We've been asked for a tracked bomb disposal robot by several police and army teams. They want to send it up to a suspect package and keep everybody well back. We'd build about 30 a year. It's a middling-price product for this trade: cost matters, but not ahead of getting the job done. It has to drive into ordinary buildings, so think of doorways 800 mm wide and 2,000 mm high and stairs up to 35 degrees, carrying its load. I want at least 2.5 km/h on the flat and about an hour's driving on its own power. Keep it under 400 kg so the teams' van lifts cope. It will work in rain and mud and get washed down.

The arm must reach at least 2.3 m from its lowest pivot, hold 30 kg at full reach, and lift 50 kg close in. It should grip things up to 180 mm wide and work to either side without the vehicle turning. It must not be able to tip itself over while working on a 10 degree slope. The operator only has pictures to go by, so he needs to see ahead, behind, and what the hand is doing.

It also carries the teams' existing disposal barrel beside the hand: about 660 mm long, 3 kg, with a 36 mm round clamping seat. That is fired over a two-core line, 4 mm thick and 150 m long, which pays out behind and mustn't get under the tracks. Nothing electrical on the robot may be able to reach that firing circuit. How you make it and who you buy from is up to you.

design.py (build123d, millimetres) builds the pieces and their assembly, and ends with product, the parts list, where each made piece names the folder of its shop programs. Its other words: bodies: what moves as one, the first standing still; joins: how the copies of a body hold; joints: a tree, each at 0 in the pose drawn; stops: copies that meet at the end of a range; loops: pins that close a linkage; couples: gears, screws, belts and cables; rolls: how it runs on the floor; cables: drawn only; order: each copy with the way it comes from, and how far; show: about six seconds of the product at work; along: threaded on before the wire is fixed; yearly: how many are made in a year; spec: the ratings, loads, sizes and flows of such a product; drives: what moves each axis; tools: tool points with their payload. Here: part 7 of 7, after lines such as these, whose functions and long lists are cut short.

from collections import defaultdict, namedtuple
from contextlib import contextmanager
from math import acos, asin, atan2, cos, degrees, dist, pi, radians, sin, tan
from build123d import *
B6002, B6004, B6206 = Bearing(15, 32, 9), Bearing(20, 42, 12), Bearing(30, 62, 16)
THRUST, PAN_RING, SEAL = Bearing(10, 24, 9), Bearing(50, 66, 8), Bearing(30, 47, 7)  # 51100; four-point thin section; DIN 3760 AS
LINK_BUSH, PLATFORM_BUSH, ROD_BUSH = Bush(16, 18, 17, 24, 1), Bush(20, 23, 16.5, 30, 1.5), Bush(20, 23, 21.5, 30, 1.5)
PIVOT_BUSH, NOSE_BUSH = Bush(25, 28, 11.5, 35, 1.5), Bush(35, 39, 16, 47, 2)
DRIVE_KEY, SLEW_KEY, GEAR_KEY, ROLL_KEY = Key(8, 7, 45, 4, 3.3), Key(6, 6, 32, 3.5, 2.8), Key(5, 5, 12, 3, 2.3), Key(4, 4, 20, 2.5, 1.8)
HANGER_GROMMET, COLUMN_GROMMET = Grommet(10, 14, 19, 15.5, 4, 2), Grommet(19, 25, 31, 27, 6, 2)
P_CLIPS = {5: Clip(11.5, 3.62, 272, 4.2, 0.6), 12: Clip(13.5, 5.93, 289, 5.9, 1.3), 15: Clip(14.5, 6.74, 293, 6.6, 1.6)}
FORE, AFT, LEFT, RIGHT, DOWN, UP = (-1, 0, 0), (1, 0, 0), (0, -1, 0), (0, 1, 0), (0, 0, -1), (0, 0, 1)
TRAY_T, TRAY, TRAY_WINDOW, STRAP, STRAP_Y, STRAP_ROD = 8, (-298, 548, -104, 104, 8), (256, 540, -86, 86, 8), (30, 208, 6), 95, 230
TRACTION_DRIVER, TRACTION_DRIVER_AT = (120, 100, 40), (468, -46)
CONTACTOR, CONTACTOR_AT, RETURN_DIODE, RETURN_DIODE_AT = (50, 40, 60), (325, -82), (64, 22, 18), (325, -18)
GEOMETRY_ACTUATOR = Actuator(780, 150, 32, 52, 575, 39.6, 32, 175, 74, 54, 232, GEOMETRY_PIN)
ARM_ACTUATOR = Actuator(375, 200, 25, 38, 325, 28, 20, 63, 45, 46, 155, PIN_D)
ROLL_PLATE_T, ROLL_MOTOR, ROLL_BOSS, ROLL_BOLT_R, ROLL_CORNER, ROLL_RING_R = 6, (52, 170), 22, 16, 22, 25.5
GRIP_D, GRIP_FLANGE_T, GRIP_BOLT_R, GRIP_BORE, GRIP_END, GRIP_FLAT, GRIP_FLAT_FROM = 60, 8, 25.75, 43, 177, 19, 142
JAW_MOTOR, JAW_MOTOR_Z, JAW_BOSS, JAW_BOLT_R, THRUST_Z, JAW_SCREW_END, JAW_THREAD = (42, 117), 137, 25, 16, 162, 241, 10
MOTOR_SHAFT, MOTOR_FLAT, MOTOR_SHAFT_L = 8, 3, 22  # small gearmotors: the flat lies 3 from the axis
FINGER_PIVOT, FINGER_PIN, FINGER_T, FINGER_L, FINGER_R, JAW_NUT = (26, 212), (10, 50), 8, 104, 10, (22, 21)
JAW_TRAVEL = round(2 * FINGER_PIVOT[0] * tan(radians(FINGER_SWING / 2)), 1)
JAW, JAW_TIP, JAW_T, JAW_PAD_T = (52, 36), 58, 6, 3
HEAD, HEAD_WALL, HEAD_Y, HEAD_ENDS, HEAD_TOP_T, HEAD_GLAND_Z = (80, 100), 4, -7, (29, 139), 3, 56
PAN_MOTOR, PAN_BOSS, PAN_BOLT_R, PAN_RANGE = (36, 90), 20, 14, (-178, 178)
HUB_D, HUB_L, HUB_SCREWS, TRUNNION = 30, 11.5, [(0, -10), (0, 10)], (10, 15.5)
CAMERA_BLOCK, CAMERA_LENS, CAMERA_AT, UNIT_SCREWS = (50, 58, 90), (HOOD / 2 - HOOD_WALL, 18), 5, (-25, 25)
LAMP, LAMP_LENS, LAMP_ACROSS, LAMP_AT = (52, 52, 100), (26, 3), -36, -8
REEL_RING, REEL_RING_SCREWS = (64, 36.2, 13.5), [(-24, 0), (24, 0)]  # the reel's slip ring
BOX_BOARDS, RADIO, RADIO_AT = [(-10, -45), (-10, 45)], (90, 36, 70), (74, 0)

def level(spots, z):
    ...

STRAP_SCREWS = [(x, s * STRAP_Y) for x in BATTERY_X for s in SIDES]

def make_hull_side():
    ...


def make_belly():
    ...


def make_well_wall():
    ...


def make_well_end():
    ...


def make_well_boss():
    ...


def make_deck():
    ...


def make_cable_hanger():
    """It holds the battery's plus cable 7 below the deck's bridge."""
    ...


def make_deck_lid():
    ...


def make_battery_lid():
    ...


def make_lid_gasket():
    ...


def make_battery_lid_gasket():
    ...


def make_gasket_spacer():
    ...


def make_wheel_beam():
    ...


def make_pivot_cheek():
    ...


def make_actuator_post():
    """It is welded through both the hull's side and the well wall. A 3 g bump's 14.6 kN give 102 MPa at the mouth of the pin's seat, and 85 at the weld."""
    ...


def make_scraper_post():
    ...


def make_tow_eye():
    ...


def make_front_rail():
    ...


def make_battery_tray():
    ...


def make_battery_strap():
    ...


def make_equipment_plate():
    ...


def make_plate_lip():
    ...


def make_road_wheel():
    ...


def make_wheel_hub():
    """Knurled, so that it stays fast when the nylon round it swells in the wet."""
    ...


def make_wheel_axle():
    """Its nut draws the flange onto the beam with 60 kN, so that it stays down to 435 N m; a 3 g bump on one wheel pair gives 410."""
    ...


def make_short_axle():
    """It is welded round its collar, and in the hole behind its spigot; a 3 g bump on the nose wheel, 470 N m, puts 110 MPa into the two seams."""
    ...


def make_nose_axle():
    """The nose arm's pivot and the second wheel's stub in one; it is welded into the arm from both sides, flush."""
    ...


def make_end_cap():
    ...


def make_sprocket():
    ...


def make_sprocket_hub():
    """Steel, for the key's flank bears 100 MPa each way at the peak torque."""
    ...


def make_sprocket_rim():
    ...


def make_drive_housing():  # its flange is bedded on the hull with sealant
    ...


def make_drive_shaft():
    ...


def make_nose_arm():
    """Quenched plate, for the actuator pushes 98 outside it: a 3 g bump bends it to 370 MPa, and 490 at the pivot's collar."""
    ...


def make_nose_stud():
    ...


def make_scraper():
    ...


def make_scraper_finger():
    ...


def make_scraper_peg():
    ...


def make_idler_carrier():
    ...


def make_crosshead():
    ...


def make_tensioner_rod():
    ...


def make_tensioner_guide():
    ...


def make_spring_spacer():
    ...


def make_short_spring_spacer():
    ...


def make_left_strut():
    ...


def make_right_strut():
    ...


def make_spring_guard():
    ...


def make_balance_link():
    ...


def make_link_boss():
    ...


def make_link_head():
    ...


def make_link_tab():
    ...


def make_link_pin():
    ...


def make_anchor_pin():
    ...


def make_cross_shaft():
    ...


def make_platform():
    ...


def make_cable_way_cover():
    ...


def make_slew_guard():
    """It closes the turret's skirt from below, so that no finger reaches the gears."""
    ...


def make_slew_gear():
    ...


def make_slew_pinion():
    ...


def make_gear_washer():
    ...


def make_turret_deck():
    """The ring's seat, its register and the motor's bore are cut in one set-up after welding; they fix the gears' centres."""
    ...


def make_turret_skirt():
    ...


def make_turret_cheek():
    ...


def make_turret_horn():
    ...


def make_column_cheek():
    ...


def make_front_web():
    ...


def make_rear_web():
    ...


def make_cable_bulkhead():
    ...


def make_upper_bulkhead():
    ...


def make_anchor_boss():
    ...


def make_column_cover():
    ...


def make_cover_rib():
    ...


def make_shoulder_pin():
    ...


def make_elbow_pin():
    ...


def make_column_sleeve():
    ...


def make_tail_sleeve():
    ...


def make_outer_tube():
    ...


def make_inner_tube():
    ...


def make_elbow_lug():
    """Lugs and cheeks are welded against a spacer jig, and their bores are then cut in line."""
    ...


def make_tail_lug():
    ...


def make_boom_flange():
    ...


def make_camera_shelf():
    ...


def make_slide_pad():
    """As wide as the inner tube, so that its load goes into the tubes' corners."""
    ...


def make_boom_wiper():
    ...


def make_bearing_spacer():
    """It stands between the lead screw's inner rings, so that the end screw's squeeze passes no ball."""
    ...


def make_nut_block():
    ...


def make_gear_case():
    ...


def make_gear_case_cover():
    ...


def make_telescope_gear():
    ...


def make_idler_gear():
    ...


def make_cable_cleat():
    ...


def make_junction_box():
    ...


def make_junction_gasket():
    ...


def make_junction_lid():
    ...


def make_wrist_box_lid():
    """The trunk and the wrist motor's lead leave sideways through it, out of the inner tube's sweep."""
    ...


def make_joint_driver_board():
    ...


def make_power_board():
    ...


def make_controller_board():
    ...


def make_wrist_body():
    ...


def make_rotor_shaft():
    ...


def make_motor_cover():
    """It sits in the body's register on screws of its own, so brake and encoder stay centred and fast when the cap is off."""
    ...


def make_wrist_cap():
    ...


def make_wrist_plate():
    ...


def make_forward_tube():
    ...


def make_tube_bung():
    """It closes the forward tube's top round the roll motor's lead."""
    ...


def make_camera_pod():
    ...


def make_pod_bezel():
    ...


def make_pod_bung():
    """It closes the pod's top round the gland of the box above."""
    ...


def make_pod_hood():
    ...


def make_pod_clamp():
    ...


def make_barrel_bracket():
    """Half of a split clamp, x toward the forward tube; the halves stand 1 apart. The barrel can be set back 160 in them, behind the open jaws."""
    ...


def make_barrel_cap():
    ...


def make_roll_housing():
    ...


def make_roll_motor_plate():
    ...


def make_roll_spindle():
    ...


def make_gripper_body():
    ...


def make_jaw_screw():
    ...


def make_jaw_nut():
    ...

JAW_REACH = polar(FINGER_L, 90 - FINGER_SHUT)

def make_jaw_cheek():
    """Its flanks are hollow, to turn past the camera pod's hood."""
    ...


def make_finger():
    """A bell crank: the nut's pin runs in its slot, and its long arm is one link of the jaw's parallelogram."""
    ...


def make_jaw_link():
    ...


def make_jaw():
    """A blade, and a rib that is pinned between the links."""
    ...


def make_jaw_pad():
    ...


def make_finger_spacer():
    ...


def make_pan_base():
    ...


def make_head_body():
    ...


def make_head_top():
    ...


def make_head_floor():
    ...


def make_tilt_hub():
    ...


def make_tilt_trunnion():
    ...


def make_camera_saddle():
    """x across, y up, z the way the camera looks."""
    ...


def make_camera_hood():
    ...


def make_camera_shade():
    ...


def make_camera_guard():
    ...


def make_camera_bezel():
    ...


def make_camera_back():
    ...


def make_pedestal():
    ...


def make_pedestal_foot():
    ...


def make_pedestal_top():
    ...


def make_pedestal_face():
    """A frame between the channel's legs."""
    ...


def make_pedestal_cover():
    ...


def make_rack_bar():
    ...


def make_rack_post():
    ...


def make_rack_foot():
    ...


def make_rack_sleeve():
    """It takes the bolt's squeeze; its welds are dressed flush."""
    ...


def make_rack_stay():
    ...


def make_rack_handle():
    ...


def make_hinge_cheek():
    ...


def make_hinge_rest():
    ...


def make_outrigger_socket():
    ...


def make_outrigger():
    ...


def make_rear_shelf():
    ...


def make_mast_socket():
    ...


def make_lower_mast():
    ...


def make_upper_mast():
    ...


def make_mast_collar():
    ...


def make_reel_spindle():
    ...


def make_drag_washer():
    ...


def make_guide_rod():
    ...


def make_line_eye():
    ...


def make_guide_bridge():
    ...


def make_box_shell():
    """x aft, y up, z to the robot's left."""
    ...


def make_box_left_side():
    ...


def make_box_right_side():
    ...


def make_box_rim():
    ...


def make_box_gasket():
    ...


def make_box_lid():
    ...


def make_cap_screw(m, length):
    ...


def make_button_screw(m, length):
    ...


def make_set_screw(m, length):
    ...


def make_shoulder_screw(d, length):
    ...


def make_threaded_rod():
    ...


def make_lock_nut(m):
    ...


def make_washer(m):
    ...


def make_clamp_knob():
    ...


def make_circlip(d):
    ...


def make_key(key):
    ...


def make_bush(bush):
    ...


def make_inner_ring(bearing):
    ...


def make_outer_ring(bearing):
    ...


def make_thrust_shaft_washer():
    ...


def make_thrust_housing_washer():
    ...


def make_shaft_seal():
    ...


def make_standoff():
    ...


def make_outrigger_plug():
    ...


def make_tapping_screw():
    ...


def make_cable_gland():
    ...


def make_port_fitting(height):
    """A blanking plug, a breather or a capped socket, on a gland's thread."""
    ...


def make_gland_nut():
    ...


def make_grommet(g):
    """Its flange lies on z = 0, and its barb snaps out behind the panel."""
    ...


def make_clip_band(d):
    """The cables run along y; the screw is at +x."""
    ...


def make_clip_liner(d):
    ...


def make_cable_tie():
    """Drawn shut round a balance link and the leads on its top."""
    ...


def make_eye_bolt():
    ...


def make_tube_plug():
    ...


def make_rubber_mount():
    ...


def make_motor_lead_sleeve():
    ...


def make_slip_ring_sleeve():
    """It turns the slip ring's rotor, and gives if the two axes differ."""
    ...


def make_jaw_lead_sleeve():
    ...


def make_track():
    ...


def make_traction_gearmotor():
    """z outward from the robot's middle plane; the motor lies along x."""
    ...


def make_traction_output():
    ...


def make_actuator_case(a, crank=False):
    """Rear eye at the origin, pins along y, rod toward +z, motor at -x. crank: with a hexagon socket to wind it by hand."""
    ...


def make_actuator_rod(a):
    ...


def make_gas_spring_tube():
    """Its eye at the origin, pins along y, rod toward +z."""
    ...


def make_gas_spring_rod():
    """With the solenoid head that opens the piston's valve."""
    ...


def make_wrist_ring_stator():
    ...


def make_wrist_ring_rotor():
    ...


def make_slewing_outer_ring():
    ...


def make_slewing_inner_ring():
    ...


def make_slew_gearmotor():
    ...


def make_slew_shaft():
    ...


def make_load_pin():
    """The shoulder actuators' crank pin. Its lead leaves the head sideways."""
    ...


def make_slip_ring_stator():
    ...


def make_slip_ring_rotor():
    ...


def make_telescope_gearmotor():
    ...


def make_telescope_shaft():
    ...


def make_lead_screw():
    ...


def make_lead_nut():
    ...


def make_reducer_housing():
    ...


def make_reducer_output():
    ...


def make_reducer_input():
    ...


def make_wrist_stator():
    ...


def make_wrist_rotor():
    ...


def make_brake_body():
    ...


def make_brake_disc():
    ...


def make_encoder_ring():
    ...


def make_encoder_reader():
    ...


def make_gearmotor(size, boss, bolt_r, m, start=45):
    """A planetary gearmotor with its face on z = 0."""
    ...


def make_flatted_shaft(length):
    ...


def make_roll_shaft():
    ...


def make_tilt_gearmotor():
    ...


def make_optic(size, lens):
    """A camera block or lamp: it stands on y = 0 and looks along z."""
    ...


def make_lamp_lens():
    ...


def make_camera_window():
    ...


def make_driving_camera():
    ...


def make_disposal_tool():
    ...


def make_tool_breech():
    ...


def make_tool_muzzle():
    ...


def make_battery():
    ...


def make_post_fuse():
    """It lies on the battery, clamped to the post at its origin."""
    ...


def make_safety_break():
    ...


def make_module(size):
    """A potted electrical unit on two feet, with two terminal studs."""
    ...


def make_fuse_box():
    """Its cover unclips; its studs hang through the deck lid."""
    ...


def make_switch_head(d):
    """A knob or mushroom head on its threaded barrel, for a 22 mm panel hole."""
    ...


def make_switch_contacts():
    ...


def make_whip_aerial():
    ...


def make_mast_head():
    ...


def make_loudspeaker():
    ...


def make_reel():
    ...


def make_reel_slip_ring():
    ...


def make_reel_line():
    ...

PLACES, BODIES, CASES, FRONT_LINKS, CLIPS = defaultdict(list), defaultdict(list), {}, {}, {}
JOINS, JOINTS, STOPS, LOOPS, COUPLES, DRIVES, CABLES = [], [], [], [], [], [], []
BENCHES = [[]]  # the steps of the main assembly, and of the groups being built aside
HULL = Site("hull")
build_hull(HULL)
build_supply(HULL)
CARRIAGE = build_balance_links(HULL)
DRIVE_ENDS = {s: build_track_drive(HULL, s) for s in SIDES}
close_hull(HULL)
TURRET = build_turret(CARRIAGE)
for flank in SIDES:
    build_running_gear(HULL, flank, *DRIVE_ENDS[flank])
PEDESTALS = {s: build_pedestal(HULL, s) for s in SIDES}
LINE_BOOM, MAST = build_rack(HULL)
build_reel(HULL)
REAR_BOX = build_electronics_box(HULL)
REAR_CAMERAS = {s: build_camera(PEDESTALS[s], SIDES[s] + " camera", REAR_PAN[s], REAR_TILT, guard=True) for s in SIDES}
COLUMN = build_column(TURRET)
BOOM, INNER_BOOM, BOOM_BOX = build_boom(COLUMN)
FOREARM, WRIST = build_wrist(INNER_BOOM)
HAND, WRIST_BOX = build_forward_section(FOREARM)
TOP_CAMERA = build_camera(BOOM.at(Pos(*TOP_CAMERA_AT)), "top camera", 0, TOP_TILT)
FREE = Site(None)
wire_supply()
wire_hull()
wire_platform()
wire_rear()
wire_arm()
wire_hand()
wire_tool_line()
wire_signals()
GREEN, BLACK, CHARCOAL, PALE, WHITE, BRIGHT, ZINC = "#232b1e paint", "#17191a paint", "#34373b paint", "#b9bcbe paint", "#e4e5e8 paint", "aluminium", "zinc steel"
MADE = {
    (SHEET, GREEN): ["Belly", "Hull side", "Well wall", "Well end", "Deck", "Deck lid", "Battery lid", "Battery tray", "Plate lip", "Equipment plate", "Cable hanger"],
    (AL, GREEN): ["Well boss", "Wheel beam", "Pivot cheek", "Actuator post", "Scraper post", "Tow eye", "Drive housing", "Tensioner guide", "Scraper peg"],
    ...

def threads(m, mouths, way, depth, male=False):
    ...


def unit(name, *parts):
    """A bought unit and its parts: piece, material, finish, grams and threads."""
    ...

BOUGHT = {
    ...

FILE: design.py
    **unit("disposal tool, sealed unit as sold, 36 mm clamping seat", ("Disposal tool", "stainless steel", "chrome", 1500), ("Tool breech", "steel", BLACK, 1300), ("Tool muzzle", "plastic", "#d8dcf0 plastic", 200)),
    **unit("cable reel 194 x 152, bore 20, with sealed two-way slip ring", ("Reel", "PP", "black plastic", 420),
           ("Reel slip ring", "plastic", "black plastic", 50, threads(4, level(REEL_RING_SCREWS, 0), UP, 9))),
    **unit("twin lead 4 mm, 150 m", ("Reel line", "PVC and copper wire", "#f0541e plastic", 2400)),
}
for size in P_CLIPS:
    BOUGHT[f"Clip liner {size}"]["flexible"] = True
PLANNED = {"Battery tray": {"threads": threads(6, level(STRAP_SCREWS, 0), UP, TRAY_T)},
           "Jaw screw": {"threads": threads(JAW_THREAD, [(0, 0, JAW_SCREW_END)], DOWN, JAW_SCREW_END - GRIP_END - 2, True)},
           "Jaw nut": {"threads": threads(JAW_THREAD, [(JAW_NUT[0] / 2, 0, 0)], FORE, JAW_NUT[0])}}


def copies(name, piece):
    return [place * piece for place in PLACES[name]]


if __name__ == "__main__":
    assembly = Compound(children=[
        *copies("Belly", make_belly()),  # Belly
        *copies("Battery tray", make_battery_tray()),  # Battery tray
        *copies("Well wall", make_well_wall()),  # Well wall
        *copies("Plate lip", make_plate_lip()),  # Plate lip
        *copies("Well boss", make_well_boss()),  # Well boss
        *copies("Well end", make_well_end()),  # Well end
        *copies("Hull side", make_hull_side()),  # Hull side
        *copies("Wheel beam", make_wheel_beam()),  # Wheel beam
        *copies("Pivot cheek", make_pivot_cheek()),  # Pivot cheek
        *copies("Actuator post", make_actuator_post()),  # Actuator post
        *copies("Scraper post", make_scraper_post()),  # Scraper post
        *copies("Tow eye", make_tow_eye()),  # Tow eye
        *copies("Deck", make_deck()),  # Deck
        *copies("Cable hanger", make_cable_hanger()),  # Cable hanger
        *copies("Front rail", make_front_rail()),  # Front rail
        *copies("Equipment plate", make_equipment_plate()),  # Equipment plate
        *copies("Power board", make_power_board()),  # Power board
        *copies("Joint driver board", make_joint_driver_board()),  # Joint driver board
        *copies("Battery strap", make_battery_strap()),  # Battery strap
        *copies("Balance link", make_balance_link()),  # Balance link
        *copies("Link boss", make_link_boss()),  # Link boss
        *copies("Link head", make_link_head()),  # Link head
        *copies("Link tab", make_link_tab()),  # Link tab
        *copies("Link pin", make_link_pin()),  # Link pin
        *copies("Drive shaft", make_drive_shaft()),  # Drive shaft
        *copies("Drive housing", make_drive_housing()),  # Drive housing
        *copies("Sprocket", make_sprocket()),  # Sprocket
        *copies("Sprocket hub", make_sprocket_hub()),  # Sprocket hub
        *copies("End cap", make_end_cap()),  # End cap
        *copies("Lid gasket", make_lid_gasket()),  # Lid gasket
        *copies("Gasket spacer", make_gasket_spacer()),  # Gasket spacer
        *copies("Deck lid", make_deck_lid()),  # Deck lid
        *copies("Battery lid gasket", make_battery_lid_gasket()),  # Battery lid gasket
        *copies("Battery lid", make_battery_lid()),  # Battery lid
        *copies("Turret deck", make_turret_deck()),  # Turret deck
        *copies("Turret skirt", make_turret_skirt()),  # Turret skirt
        *copies("Turret horn", make_turret_horn()),  # Turret horn
        *copies("Turret cheek", make_turret_cheek()),  # Turret cheek
        *copies("Slew gear", make_slew_gear()),  # Slew gear
        *copies("Slew pinion", make_slew_pinion()),  # Slew pinion
        *copies("Gear washer", make_gear_washer()),  # Gear washer
        *copies("Platform", make_platform()),  # Platform
        *copies("Slew guard", make_slew_guard()),  # Slew guard
        *copies("Cable way cover", make_cable_way_cover()),  # Cable way cover
        *copies("Nose arm", make_nose_arm()),  # Nose arm
        *copies("Nose stud", make_nose_stud()),  # Nose stud
        *copies("Nose axle", make_nose_axle()),  # Nose axle
        *copies("Short axle", make_short_axle()),  # Short axle
        *copies("Wheel hub", make_wheel_hub()),  # Wheel hub
        *copies("Road wheel", make_road_wheel()),  # Road wheel
        *copies("Wheel axle", make_wheel_axle()),  # Wheel axle
        *copies("Tensioner guide", make_tensioner_guide()),  # Tensioner guide
        *copies("Idler carrier", make_idler_carrier()),  # Idler carrier
        *copies("Crosshead", make_crosshead()),  # Crosshead
        *copies("Tensioner rod", make_tensioner_rod()),  # Tensioner rod
        *copies("Left strut", make_left_strut()),  # Left strut
        *copies("Spring spacer", make_spring_spacer()),  # Spring spacer
        *copies("Short spring spacer", make_short_spring_spacer()),  # Short spring spacer
        *copies("Spring guard", make_spring_guard()),  # Spring guard
        *copies("Scraper", make_scraper()),  # Scraper
        *copies("Scraper finger", make_scraper_finger()),  # Scraper finger
        *copies("Scraper peg", make_scraper_peg()),  # Scraper peg
        *copies("Sprocket rim", make_sprocket_rim()),  # Sprocket rim
        *copies("Right strut", make_right_strut()),  # Right strut
        *copies("Pedestal foot", make_pedestal_foot()),  # Pedestal foot
        *copies("Pedestal", make_pedestal()),  # Pedestal
        *copies("Pedestal face", make_pedestal_face()),  # Pedestal face
        *copies("Pedestal cover", make_pedestal_cover()),  # Pedestal cover
        *copies("Pedestal top", make_pedestal_top()),  # Pedestal top
        *copies("Rack bar", make_rack_bar()),  # Rack bar
        *copies("Rack post", make_rack_post()),  # Rack post
        *copies("Rack foot", make_rack_foot()),  # Rack foot
        *copies("Rack sleeve", make_rack_sleeve()),  # Rack sleeve
        *copies("Rack stay", make_rack_stay()),  # Rack stay
        *copies("Rack handle", make_rack_handle()),  # Rack handle
        *copies("Hinge cheek", make_hinge_cheek()),  # Hinge cheek
        *copies("Hinge rest", make_hinge_rest()),  # Hinge rest
        *copies("Outrigger socket", make_outrigger_socket()),  # Outrigger socket
        *copies("Mast socket", make_mast_socket()),  # Mast socket
        *copies("Rear shelf", make_rear_shelf()),  # Rear shelf
        *copies("Reel spindle", make_reel_spindle()),  # Reel spindle
        *copies("Guide rod", make_guide_rod()),  # Guide rod
        *copies("Outrigger", make_outrigger()),  # Outrigger
        *copies("Lower mast", make_lower_mast()),  # Lower mast
        *copies("Mast collar", make_mast_collar()),  # Mast collar
        *copies("Upper mast", make_upper_mast()),  # Upper mast
        *copies("Drag washer", make_drag_washer()),  # Drag washer
        *copies("Line eye", make_line_eye()),  # Line eye
        *copies("Guide bridge", make_guide_bridge()),  # Guide bridge
        *copies("Box shell", make_box_shell()),  # Box shell
        *copies("Box left side", make_box_left_side()),  # Box left side
        *copies("Box right side", make_box_right_side()),  # Box right side
        *copies("Box rim", make_box_rim()),  # Box rim
        *copies("Controller board", make_controller_board()),  # Controller board
        *copies("Box gasket", make_box_gasket()),  # Box gasket
        *copies("Box lid", make_box_lid()),  # Box lid
        *copies("Pan base", make_pan_base()),  # Pan base
        *copies("Head body", make_head_body()),  # Head body
        *copies("Head top", make_head_top()),  # Head top
        *copies("Head floor", make_head_floor()),  # Head floor
        *copies("Tilt hub", make_tilt_hub()),  # Tilt hub
        *copies("Camera hood", make_camera_hood()),  # Camera hood
        *copies("Camera shade", make_camera_shade()),  # Camera shade
        *copies("Camera guard", make_camera_guard()),  # Camera guard
        *copies("Camera bezel", make_camera_bezel()),  # Camera bezel
        *copies("Camera back", make_camera_back()),  # Camera back
        *copies("Camera saddle", make_camera_saddle()),  # Camera saddle
        *copies("Tilt trunnion", make_tilt_trunnion()),  # Tilt trunnion
        *copies("Front web", make_front_web()),  # Front web
        *copies("Column cheek", make_column_cheek()),  # Column cheek
        *copies("Rear web", make_rear_web()),  # Rear web
        *copies("Cable bulkhead", make_cable_bulkhead()),  # Cable bulkhead
        *copies("Upper bulkhead", make_upper_bulkhead()),  # Upper bulkhead
        *copies("Anchor boss", make_anchor_boss()),  # Anchor boss
        *copies("Column sleeve", make_column_sleeve()),  # Column sleeve
        *copies("Anchor pin", make_anchor_pin()),  # Anchor pin
        *copies("Shoulder pin", make_shoulder_pin()),  # Shoulder pin
        *copies("Column cover", make_column_cover()),  # Column cover
        *copies("Cover rib", make_cover_rib()),  # Cover rib
        *copies("Junction box", make_junction_box()),  # Junction box
        *copies("Junction gasket", make_junction_gasket()),  # Junction gasket
        *copies("Junction lid", make_junction_lid()),  # Junction lid
        *copies("Wrist box lid", make_wrist_box_lid()),  # Wrist box lid
        *copies("Outer tube", make_outer_tube()),  # Outer tube
        *copies("Boom flange", make_boom_flange()),  # Boom flange
        *copies("Camera shelf", make_camera_shelf()),  # Camera shelf
        *copies("Elbow lug", make_elbow_lug()),  # Elbow lug
        *copies("Tail lug", make_tail_lug()),  # Tail lug
        *copies("Tail sleeve", make_tail_sleeve()),  # Tail sleeve
        *copies("Slide pad", make_slide_pad()),  # Slide pad
        *copies("Boom wiper", make_boom_wiper()),  # Boom wiper
        *copies("Bearing spacer", make_bearing_spacer()),  # Bearing spacer
        *copies("Inner tube", make_inner_tube()),  # Inner tube
        *copies("Nut block", make_nut_block()),  # Nut block
        *copies("Gear case", make_gear_case()),  # Gear case
        *copies("Telescope gear", make_telescope_gear()),  # Telescope gear
        *copies("Idler gear", make_idler_gear()),  # Idler gear
        *copies("Gear case cover", make_gear_case_cover()),  # Gear case cover
        *copies("Elbow pin", make_elbow_pin()),  # Elbow pin
        *copies("Cross shaft", make_cross_shaft()),  # Cross shaft
        *copies("Cable cleat", make_cable_cleat()),  # Cable cleat
        *copies("Wrist body", make_wrist_body()),  # Wrist body
        *copies("Rotor shaft", make_rotor_shaft()),  # Rotor shaft
        *copies("Motor cover", make_motor_cover()),  # Motor cover
        *copies("Wrist cap", make_wrist_cap()),  # Wrist cap
        *copies("Wrist plate", make_wrist_plate()),  # Wrist plate
        *copies("Forward tube", make_forward_tube()),  # Forward tube
        *copies("Tube bung", make_tube_bung()),  # Tube bung
        *copies("Barrel bracket", make_barrel_bracket()),  # Barrel bracket
        *copies("Pod clamp", make_pod_clamp()),  # Pod clamp
        *copies("Roll housing", make_roll_housing()),  # Roll housing
        *copies("Gripper body", make_gripper_body()),  # Gripper body
        *copies("Jaw screw", make_jaw_screw()),  # Jaw screw
        *copies("Jaw nut", make_jaw_nut()),  # Jaw nut
        *copies("Finger", make_finger()),  # Finger
        *copies("Jaw link", make_jaw_link()),  # Jaw link
        *copies("Jaw", make_jaw()),  # Jaw
        *copies("Jaw pad", make_jaw_pad()),  # Jaw pad
        *copies("Finger spacer", make_finger_spacer()),  # Finger spacer
        *copies("Jaw cheek", make_jaw_cheek()),  # Jaw cheek
        *copies("Roll spindle", make_roll_spindle()),  # Roll spindle
        *copies("Roll motor plate", make_roll_motor_plate()),  # Roll motor plate
        *copies("Camera pod", make_camera_pod()),  # Camera pod
        *copies("Pod bezel", make_pod_bezel()),  # Pod bezel

        *copies("Pod hood", make_pod_hood()),  # Pod hood
        *copies("Pod bung", make_pod_bung()),  # Pod bung
        *copies("Barrel cap", make_barrel_cap()),  # Barrel cap
        *copies("Nose bush", make_bush(NOSE_BUSH)),  # Nose bush
        *copies("Traction driver", make_module(TRACTION_DRIVER)),  # Traction driver
        *copies("Contactor", make_module(CONTACTOR)),  # Contactor
        *copies("Return diode", make_module(RETURN_DIODE)),  # Return diode
        *copies("Fuse box", make_fuse_box()),  # Fuse box
        *copies("Standoff", make_standoff()),  # Standoff
        *copies("Charging socket", make_port_fitting(16)),  # Charging socket
        *copies("Breather", make_port_fitting(9)),  # Breather
        *copies("Drain valve", make_port_fitting(5)),  # Drain valve
        *copies("Battery vent", make_port_fitting(14)),  # Battery vent
        *copies("Isolator knob", make_switch_head(34)),  # Isolator knob
        *copies("Isolator contacts", make_switch_contacts()),  # Isolator contacts
        *copies("Driving camera", make_driving_camera()),  # Driving camera
        *copies("Battery", make_battery()),  # Battery
        *copies("Post fuse", make_post_fuse()),  # Post fuse
        *copies("Threaded rod", make_threaded_rod()),  # Threaded rod
        *copies("Link bush", make_bush(LINK_BUSH)),  # Link bush
        *copies("Platform bush", make_bush(PLATFORM_BUSH)),  # Platform bush
        *copies("Balance actuator case", make_actuator_case(ARM_ACTUATOR, crank=True)),  # Balance actuator case
        *copies("Balance actuator rod", make_actuator_rod(ARM_ACTUATOR)),  # Balance actuator rod
        *copies("Circlip 16", make_circlip(16)),  # Circlip 16
        *copies("Traction gearmotor", make_traction_gearmotor()),  # Traction gearmotor
        *copies("Traction output", make_traction_output()),  # Traction output
        *copies("Bearing 6206 inner ring", make_inner_ring(B6206)),  # Bearing 6206 inner ring
        *copies("Bearing 6206 outer ring", make_outer_ring(B6206)),  # Bearing 6206 outer ring
        *copies("Shaft seal", make_shaft_seal()),  # Shaft seal
        *copies("Drive key", make_key(DRIVE_KEY)),  # Drive key
        *copies("Cable gland", make_cable_gland()),  # Cable gland
        *copies("Gland nut", make_gland_nut()),  # Gland nut
        *copies("Hanger grommet", make_grommet(HANGER_GROMMET)),  # Hanger grommet
        *copies("Column grommet", make_grommet(COLUMN_GROMMET)),  # Column grommet
        *copies("Cable tie", make_cable_tie()),  # Cable tie
        *copies("Clip band 5", make_clip_band(5)),  # Clip band 5
        *copies("Clip liner 5", make_clip_liner(5)),  # Clip liner 5
        *copies("Clip band 12", make_clip_band(12)),  # Clip band 12
        *copies("Clip liner 12", make_clip_liner(12)),  # Clip liner 12
        *copies("Clip band 15", make_clip_band(15)),  # Clip band 15
        *copies("Clip liner 15", make_clip_liner(15)),  # Clip liner 15
        *copies("Slewing outer ring", make_slewing_outer_ring()),  # Slewing outer ring
        *copies("Slewing inner ring", make_slewing_inner_ring()),  # Slewing inner ring
        *copies("Slew gearmotor", make_slew_gearmotor()),  # Slew gearmotor
        *copies("Slew shaft", make_slew_shaft()),  # Slew shaft
        *copies("Slip ring stator", make_slip_ring_stator()),  # Slip ring stator
        *copies("Slip ring rotor", make_slip_ring_rotor()),  # Slip ring rotor
        *copies("Slip ring sleeve", make_slip_ring_sleeve()),  # Slip ring sleeve
        *copies("Bearing 6004 inner ring", make_inner_ring(B6004)),  # Bearing 6004 inner ring
        *copies("Bearing 6004 outer ring", make_outer_ring(B6004)),  # Bearing 6004 outer ring
        *copies("Rod bush", make_bush(ROD_BUSH)),  # Rod bush
        *copies("Circlip 20", make_circlip(20)),  # Circlip 20
        *copies("Gas spring tube", make_gas_spring_tube()),  # Gas spring tube
        *copies("Gas spring rod", make_gas_spring_rod()),  # Gas spring rod
        *copies("Geometry actuator case", make_actuator_case(GEOMETRY_ACTUATOR)),  # Geometry actuator case
        *copies("Geometry actuator rod", make_actuator_rod(GEOMETRY_ACTUATOR)),  # Geometry actuator rod
        *copies("Track", make_track()),  # Track
        *copies("Tube plug", make_tube_plug()),  # Tube plug
        *copies("Rubber mount", make_rubber_mount()),  # Rubber mount
        *copies("Loudspeaker", make_loudspeaker()),  # Loudspeaker
        *copies("Outrigger plug", make_outrigger_plug()),  # Outrigger plug
        *copies("Eye bolt", make_eye_bolt()),  # Eye bolt
        *copies("Mast head", make_mast_head()),  # Mast head
        *copies("Clamp knob", make_clamp_knob()),  # Clamp knob
        *copies("Reel", make_reel()),  # Reel
        *copies("Reel slip ring", make_reel_slip_ring()),  # Reel slip ring
        *copies("Reel line", make_reel_line()),  # Reel line
        *copies("Radio", make_module(RADIO)),  # Radio
        *copies("Stop button", make_switch_head(40)),  # Stop button
        *copies("Stop contacts", make_switch_contacts()),  # Stop contacts
        *copies("Key switch", make_switch_head(24)),  # Key switch
        *copies("Key contacts", make_switch_contacts()),  # Key contacts
        *copies("Whip aerial", make_whip_aerial()),  # Whip aerial
        *copies("Tilt gearmotor", make_tilt_gearmotor()),  # Tilt gearmotor
        *copies("Tilt shaft", make_flatted_shaft(HEAD_WALL + HUB_L)),  # Tilt shaft
        *copies("Pan bearing inner ring", make_inner_ring(PAN_RING)),  # Pan bearing inner ring
        *copies("Pan bearing outer ring", make_outer_ring(PAN_RING)),  # Pan bearing outer ring
        *copies("Pan gearmotor", make_gearmotor(PAN_MOTOR, PAN_BOSS, PAN_BOLT_R, 3)),  # Pan gearmotor
        *copies("Pan shaft", make_flatted_shaft(MOTOR_SHAFT_L)),  # Pan shaft
        *copies("Camera window", make_camera_window()),  # Camera window
        *copies("Camera block", make_optic(CAMERA_BLOCK, CAMERA_LENS)),  # Camera block
        *copies("Lamp", make_optic(LAMP, LAMP_LENS)),  # Lamp
        *copies("Lamp lens", make_lamp_lens()),  # Lamp lens
        *copies("Pivot bush", make_bush(PIVOT_BUSH)),  # Pivot bush
        *copies("Load pin", make_load_pin()),  # Load pin
        *copies("Boom actuator case", make_actuator_case(ARM_ACTUATOR)),  # Boom actuator case
        *copies("Boom actuator rod", make_actuator_rod(ARM_ACTUATOR)),  # Boom actuator rod
        *copies("Lead nut", make_lead_nut()),  # Lead nut
        *copies("Lead screw", make_lead_screw()),  # Lead screw
        *copies("Bearing 6002 inner ring", make_inner_ring(B6002)),  # Bearing 6002 inner ring
        *copies("Bearing 6002 outer ring", make_outer_ring(B6002)),  # Bearing 6002 outer ring
        *copies("Telescope gearmotor", make_telescope_gearmotor()),  # Telescope gearmotor
        *copies("Telescope shaft", make_telescope_shaft()),  # Telescope shaft
        *copies("Gear key", make_key(GEAR_KEY)),  # Gear key
        *copies("Reducer housing", make_reducer_housing()),  # Reducer housing
        *copies("Reducer output", make_reducer_output()),  # Reducer output
        *copies("Reducer input", make_reducer_input()),  # Reducer input
        *copies("Wrist stator", make_wrist_stator()),  # Wrist stator
        *copies("Wrist rotor", make_wrist_rotor()),  # Wrist rotor
        *copies("Motor lead sleeve", make_motor_lead_sleeve()),  # Motor lead sleeve
        *copies("Brake body", make_brake_body()),  # Brake body
        *copies("Brake disc", make_brake_disc()),  # Brake disc
        *copies("Encoder reader", make_encoder_reader()),  # Encoder reader
        *copies("Encoder ring", make_encoder_ring()),  # Encoder ring
        *copies("Wrist ring stator", make_wrist_ring_stator()),  # Wrist ring stator
        *copies("Wrist ring rotor", make_wrist_ring_rotor()),  # Wrist ring rotor
        *copies("Jaw gearmotor", make_gearmotor(JAW_MOTOR, JAW_BOSS, JAW_BOLT_R, 4)),  # Jaw gearmotor
        *copies("Jaw shaft", make_flatted_shaft(MOTOR_SHAFT_L)),  # Jaw shaft
        *copies("Thrust shaft washer", make_thrust_shaft_washer()),  # Thrust shaft washer
        *copies("Thrust housing washer", make_thrust_housing_washer()),  # Thrust housing washer
        *copies("Jaw lead sleeve", make_jaw_lead_sleeve()),  # Jaw lead sleeve
        *copies("Roll gearmotor", make_gearmotor(ROLL_MOTOR, ROLL_BOSS, ROLL_BOLT_R, 5, 0)),  # Roll gearmotor
        *copies("Roll shaft", make_roll_shaft()),  # Roll shaft
        *copies("Blanking plug", make_port_fitting(4.5)),  # Blanking plug
        *copies("Safety break", make_safety_break()),  # Safety break
        *copies("Disposal tool", make_disposal_tool()),  # Disposal tool
        *copies("Tool breech", make_tool_breech()),  # Tool breech
        *copies("Tool muzzle", make_tool_muzzle()),  # Tool muzzle
        *copies("Button screw M4x6", make_button_screw(4, 6)),  # Button screw M4x6
        *copies("Button screw M4x8", make_button_screw(4, 8)),  # Button screw M4x8
        *copies("Button screw M4x10", make_button_screw(4, 10)),  # Button screw M4x10
        *copies("Button screw M4x12", make_button_screw(4, 12)),  # Button screw M4x12
        *copies("Button screw M4x20", make_button_screw(4, 20)),  # Button screw M4x20
        *copies("Button screw M5x10", make_button_screw(5, 10)),  # Button screw M5x10
        *copies("Tapping screw 4.8x13", make_tapping_screw()),  # Tapping screw 4.8x13
        *copies("Button screw M5x12", make_button_screw(5, 12)),  # Button screw M5x12
        *copies("Button screw M5x16", make_button_screw(5, 16)),  # Button screw M5x16
        *copies("Button screw M6x6", make_button_screw(6, 6)),  # Button screw M6x6
        *copies("Button screw M6x8", make_button_screw(6, 8)),  # Button screw M6x8
        *copies("Button screw M6x10", make_button_screw(6, 10)),  # Button screw M6x10
        *copies("Button screw M6x12", make_button_screw(6, 12)),  # Button screw M6x12
        *copies("Button screw M6x16", make_button_screw(6, 16)),  # Button screw M6x16
        *copies("Button screw M6x20", make_button_screw(6, 20)),  # Button screw M6x20
        *copies("Button screw M6x35", make_button_screw(6, 35)),  # Button screw M6x35
        *copies("Button screw M6x55", make_button_screw(6, 55)),  # Button screw M6x55
        *copies("Button screw M8x16", make_button_screw(8, 16)),  # Button screw M8x16
        *copies("Button screw M8x50", make_button_screw(8, 50)),  # Button screw M8x50
        *copies("Button screw M8x80", make_button_screw(8, 80)),  # Button screw M8x80
        *copies("Button screw M10x20", make_button_screw(10, 20)),  # Button screw M10x20
        *copies("Cap screw M3x6", make_cap_screw(3, 6)),  # Cap screw M3x6
        *copies("Cap screw M3x10", make_cap_screw(3, 10)),  # Cap screw M3x10
        *copies("Cap screw M3x12", make_cap_screw(3, 12)),  # Cap screw M3x12
        *copies("Cap screw M4x16", make_cap_screw(4, 16)),  # Cap screw M4x16
        *copies("Cap screw M4x25", make_cap_screw(4, 25)),  # Cap screw M4x25
        *copies("Cap screw M4x45", make_cap_screw(4, 45)),  # Cap screw M4x45
        *copies("Cap screw M4x50", make_cap_screw(4, 50)),  # Cap screw M4x50
        *copies("Cap screw M5x16", make_cap_screw(5, 16)),  # Cap screw M5x16
        *copies("Cap screw M5x20", make_cap_screw(5, 20)),  # Cap screw M5x20
        *copies("Cap screw M5x25", make_cap_screw(5, 25)),  # Cap screw M5x25
        *copies("Cap screw M5x35", make_cap_screw(5, 35)),  # Cap screw M5x35
        *copies("Cap screw M6x20", make_cap_screw(6, 20)),  # Cap screw M6x20
        *copies("Cap screw M6x25", make_cap_screw(6, 25)),  # Cap screw M6x25
        *copies("Cap screw M6x70", make_cap_screw(6, 70)),  # Cap screw M6x70
        *copies("Cap screw M8x20", make_cap_screw(8, 20)),  # Cap screw M8x20
        *copies("Cap screw M8x30", make_cap_screw(8, 30)),  # Cap screw M8x30
        *copies("Cap screw M8x35", make_cap_screw(8, 35)),  # Cap screw M8x35
        *copies("Cap screw M10x45", make_cap_screw(10, 45)),  # Cap screw M10x45
        *copies("Cap screw M10x60", make_cap_screw(10, 60)),  # Cap screw M10x60
        *copies("Cap screw M10x70", make_cap_screw(10, 70)),  # Cap screw M10x70
        *copies("Lock nut M5", make_lock_nut(5)),  # Lock nut M5
        *copies("Lock nut M6", make_lock_nut(6)),  # Lock nut M6
        *copies("Lock nut M8", make_lock_nut(8)),  # Lock nut M8
        *copies("Lock nut M10", make_lock_nut(10)),  # Lock nut M10
        *copies("Lock nut M16", make_lock_nut(16)),  # Lock nut M16
        *copies("Washer M10", make_washer(10)),  # Washer M10
        *copies("Washer M16", make_washer(16)),  # Washer M16
        *copies("Set screw M5x6", make_set_screw(5, 6)),  # Set screw M5x6
        *copies("Set screw M5x10", make_set_screw(5, 10)),  # Set screw M5x10
        *copies("Set screw M6x6", make_set_screw(6, 6)),  # Set screw M6x6
        *copies("Set screw M6x16", make_set_screw(6, 16)),  # Set screw M6x16
        *copies("Shoulder screw 10x40", make_shoulder_screw(10, 40)),  # Shoulder screw 10x40
        *copies("Shoulder screw 10x50", make_shoulder_screw(10, 50)),  # Shoulder screw 10x50
        *copies("Shoulder screw 12x20", make_shoulder_screw(12, 20)),  # Shoulder screw 12x20
        *copies("Shoulder screw 16x60", make_shoulder_screw(16, 60)),  # Shoulder screw 16x60
        *copies("Shoulder screw 20x80", make_shoulder_screw(20, 80)),  # Shoulder screw 20x80
        *copies("Shoulder screw 20x100", make_shoulder_screw(20, 100)),  # Shoulder screw 20x100
    ])

product = {
    "name": "Tracked bomb disposal robot",
    "yearly": 30,
    "pieces": {**{piece: {"folder": piece.lower().replace(" ", "_"), "material": material, "finish": finish, **PLANNED.get(piece, {})} for (material, finish), pieces in MADE.items() for piece in pieces}, **BOUGHT},
    "bodies": dict(BODIES),
    "joins": JOINS,
    "joints": JOINTS,
    "stops": STOPS,
    "loops": LOOPS,
    "couples": COUPLES,
    "drives": DRIVES,
    "rolls": {"along": FORE, "wheels": [[couple["follows"], couple["between"][0]] for couple in COUPLES if " wheel " in couple["follows"]], "driven_by": "left wheel 6"},
    # 30 kg at full reach (1585 N m) over the bow, with the nose down and the balance within 20 degrees of aft. The load pin in the shoulder's crank weighs the moment,
    # also while the brakes hold (18.6 kN at 1585 N m), and the controller reads the hull's tilt. So that the robot stands on 10 degrees, it allows 1200 N m with the platform
    # fully forward, 1000 with the nose raised (platform aft only) and 700 abeam, and stops any axis that would go further.
    "tools": [{"on": "Gripper body-1", "at": HAND.point((0, 0, FINGER_PIVOT[1] + JAW_REACH[1] + JAW_TIP - JAW[0] / 2)), "payload_kg": 30}],
    # 24 V battery rail: two 12 V 75 Ah batteries in series, with the isolator in minus. Plus goes by a 175 A fuse on its post to the fuse box on the deck,
    #   where every thinner wire starts at its own fuse: contactor 150 A, charging socket 30 A, power board 5 A.
    # 24 V drive rail, 150 A and 240 A for seconds: from the contactor to the traction driver, and by the fuse box to the arm (60 A), the hull's joint driver (30 A)
    #   and the rear box (5 A). Each joint driver fuses its onward trunk at 30 A and its brakes at 4 A. Shoulder and elbow take 33 A together and the wrist 15;
    #   the controller slows the arm's axes to keep their sum under 50 A, and runs one pair of the hull's actuators at a time (21 A).
    # Stop: the contactor's coil hangs on the controller's watchdog output in series with the stop button. The button's second contact opens the RUN line, which drops every brake
    #   and disables every driver. Braking current (25 A down a stair) passes the open contactor by the return diode, so the rail stays within 1 V of the battery.
    # 24 V lamp rail, 2 A: fused on the power board ahead of the contactor; the joint drivers switch each lamp.
    # 12 V, 2 x 2 A (arm and hull; rear box and radio): converters on the power board, fed ahead of the contactor, so that cameras, processors and encoders stay on at a stop.
    # 5 V 0.5 A: a converter on each other board.
    # One RS-485 bus runs from the controller to the five joint drivers, the traction driver and the zoom blocks.
    # Traction driver: each traction motor by two 16 mm2 wires, and its brake and encoder by a third lead.
    # Joint drivers: each axis has a motor socket, and a socket for its brake and its encoder, or potentiometer and limit switches; these cores run in the motor's lead.
    #   hull: two balance and two geometry actuators, with the gas springs' solenoids on the latter's brake outputs;
    #   turret, past the slip ring: slew motor, two shoulder actuators, the elbow pair; boom: telescope motor, top camera's pan and tilt;
    #   wrist: wrist motor with its Hall sensors, roll motor, jaw motor past the wrist's slip ring; rear box: pan and tilt of both rear cameras.
    # Video: the pod's and the top camera's pairs run in the trunks to the power board, and with the driving camera's to the controller; the rear cameras' come from
    #   their joint driver. Each pair floats as far as its transformer there, and one lead takes all five to the radio's switch. The loudspeaker hangs on the radio by the controller.
    # Tool line: from the reel's slip ring through the key switch, which shorts it when off, a screened lead of its own, guarded ways in the turret's slip ring
    #   and the safety break to the red lead on the tool. No rail, board or processor reaches it.
    "cables": CABLES,
    "order": BENCHES[0],
    "show": [{"move": {"left track": 540, "right track": 540, "left track geometry": 20, "right track geometry": 20, "top camera tilt": -45}, "seconds": 1.5},
             {"move": {"left track geometry": 0, "right track geometry": 0, "balance": 20, "telescope": 300, "wrist": 35, "top camera pan": -175, "left camera pan": -90, "right camera pan": 90, "grip": JAW_TRAVEL}, "seconds": 1.5},
             {"move": {"shoulder": 55, "elbow": 25, "wrist roll": 140}, "seconds": 1.5},
             {"move": {"grip": 18}, "seconds": 0.7},
             {"move": {"shoulder": 15, "elbow": 15, "wrist": 50, "turret": 45, "balance": 0}, "seconds": 1.8}],
    "spec": {"grams": 310000, "volts": 24},
}
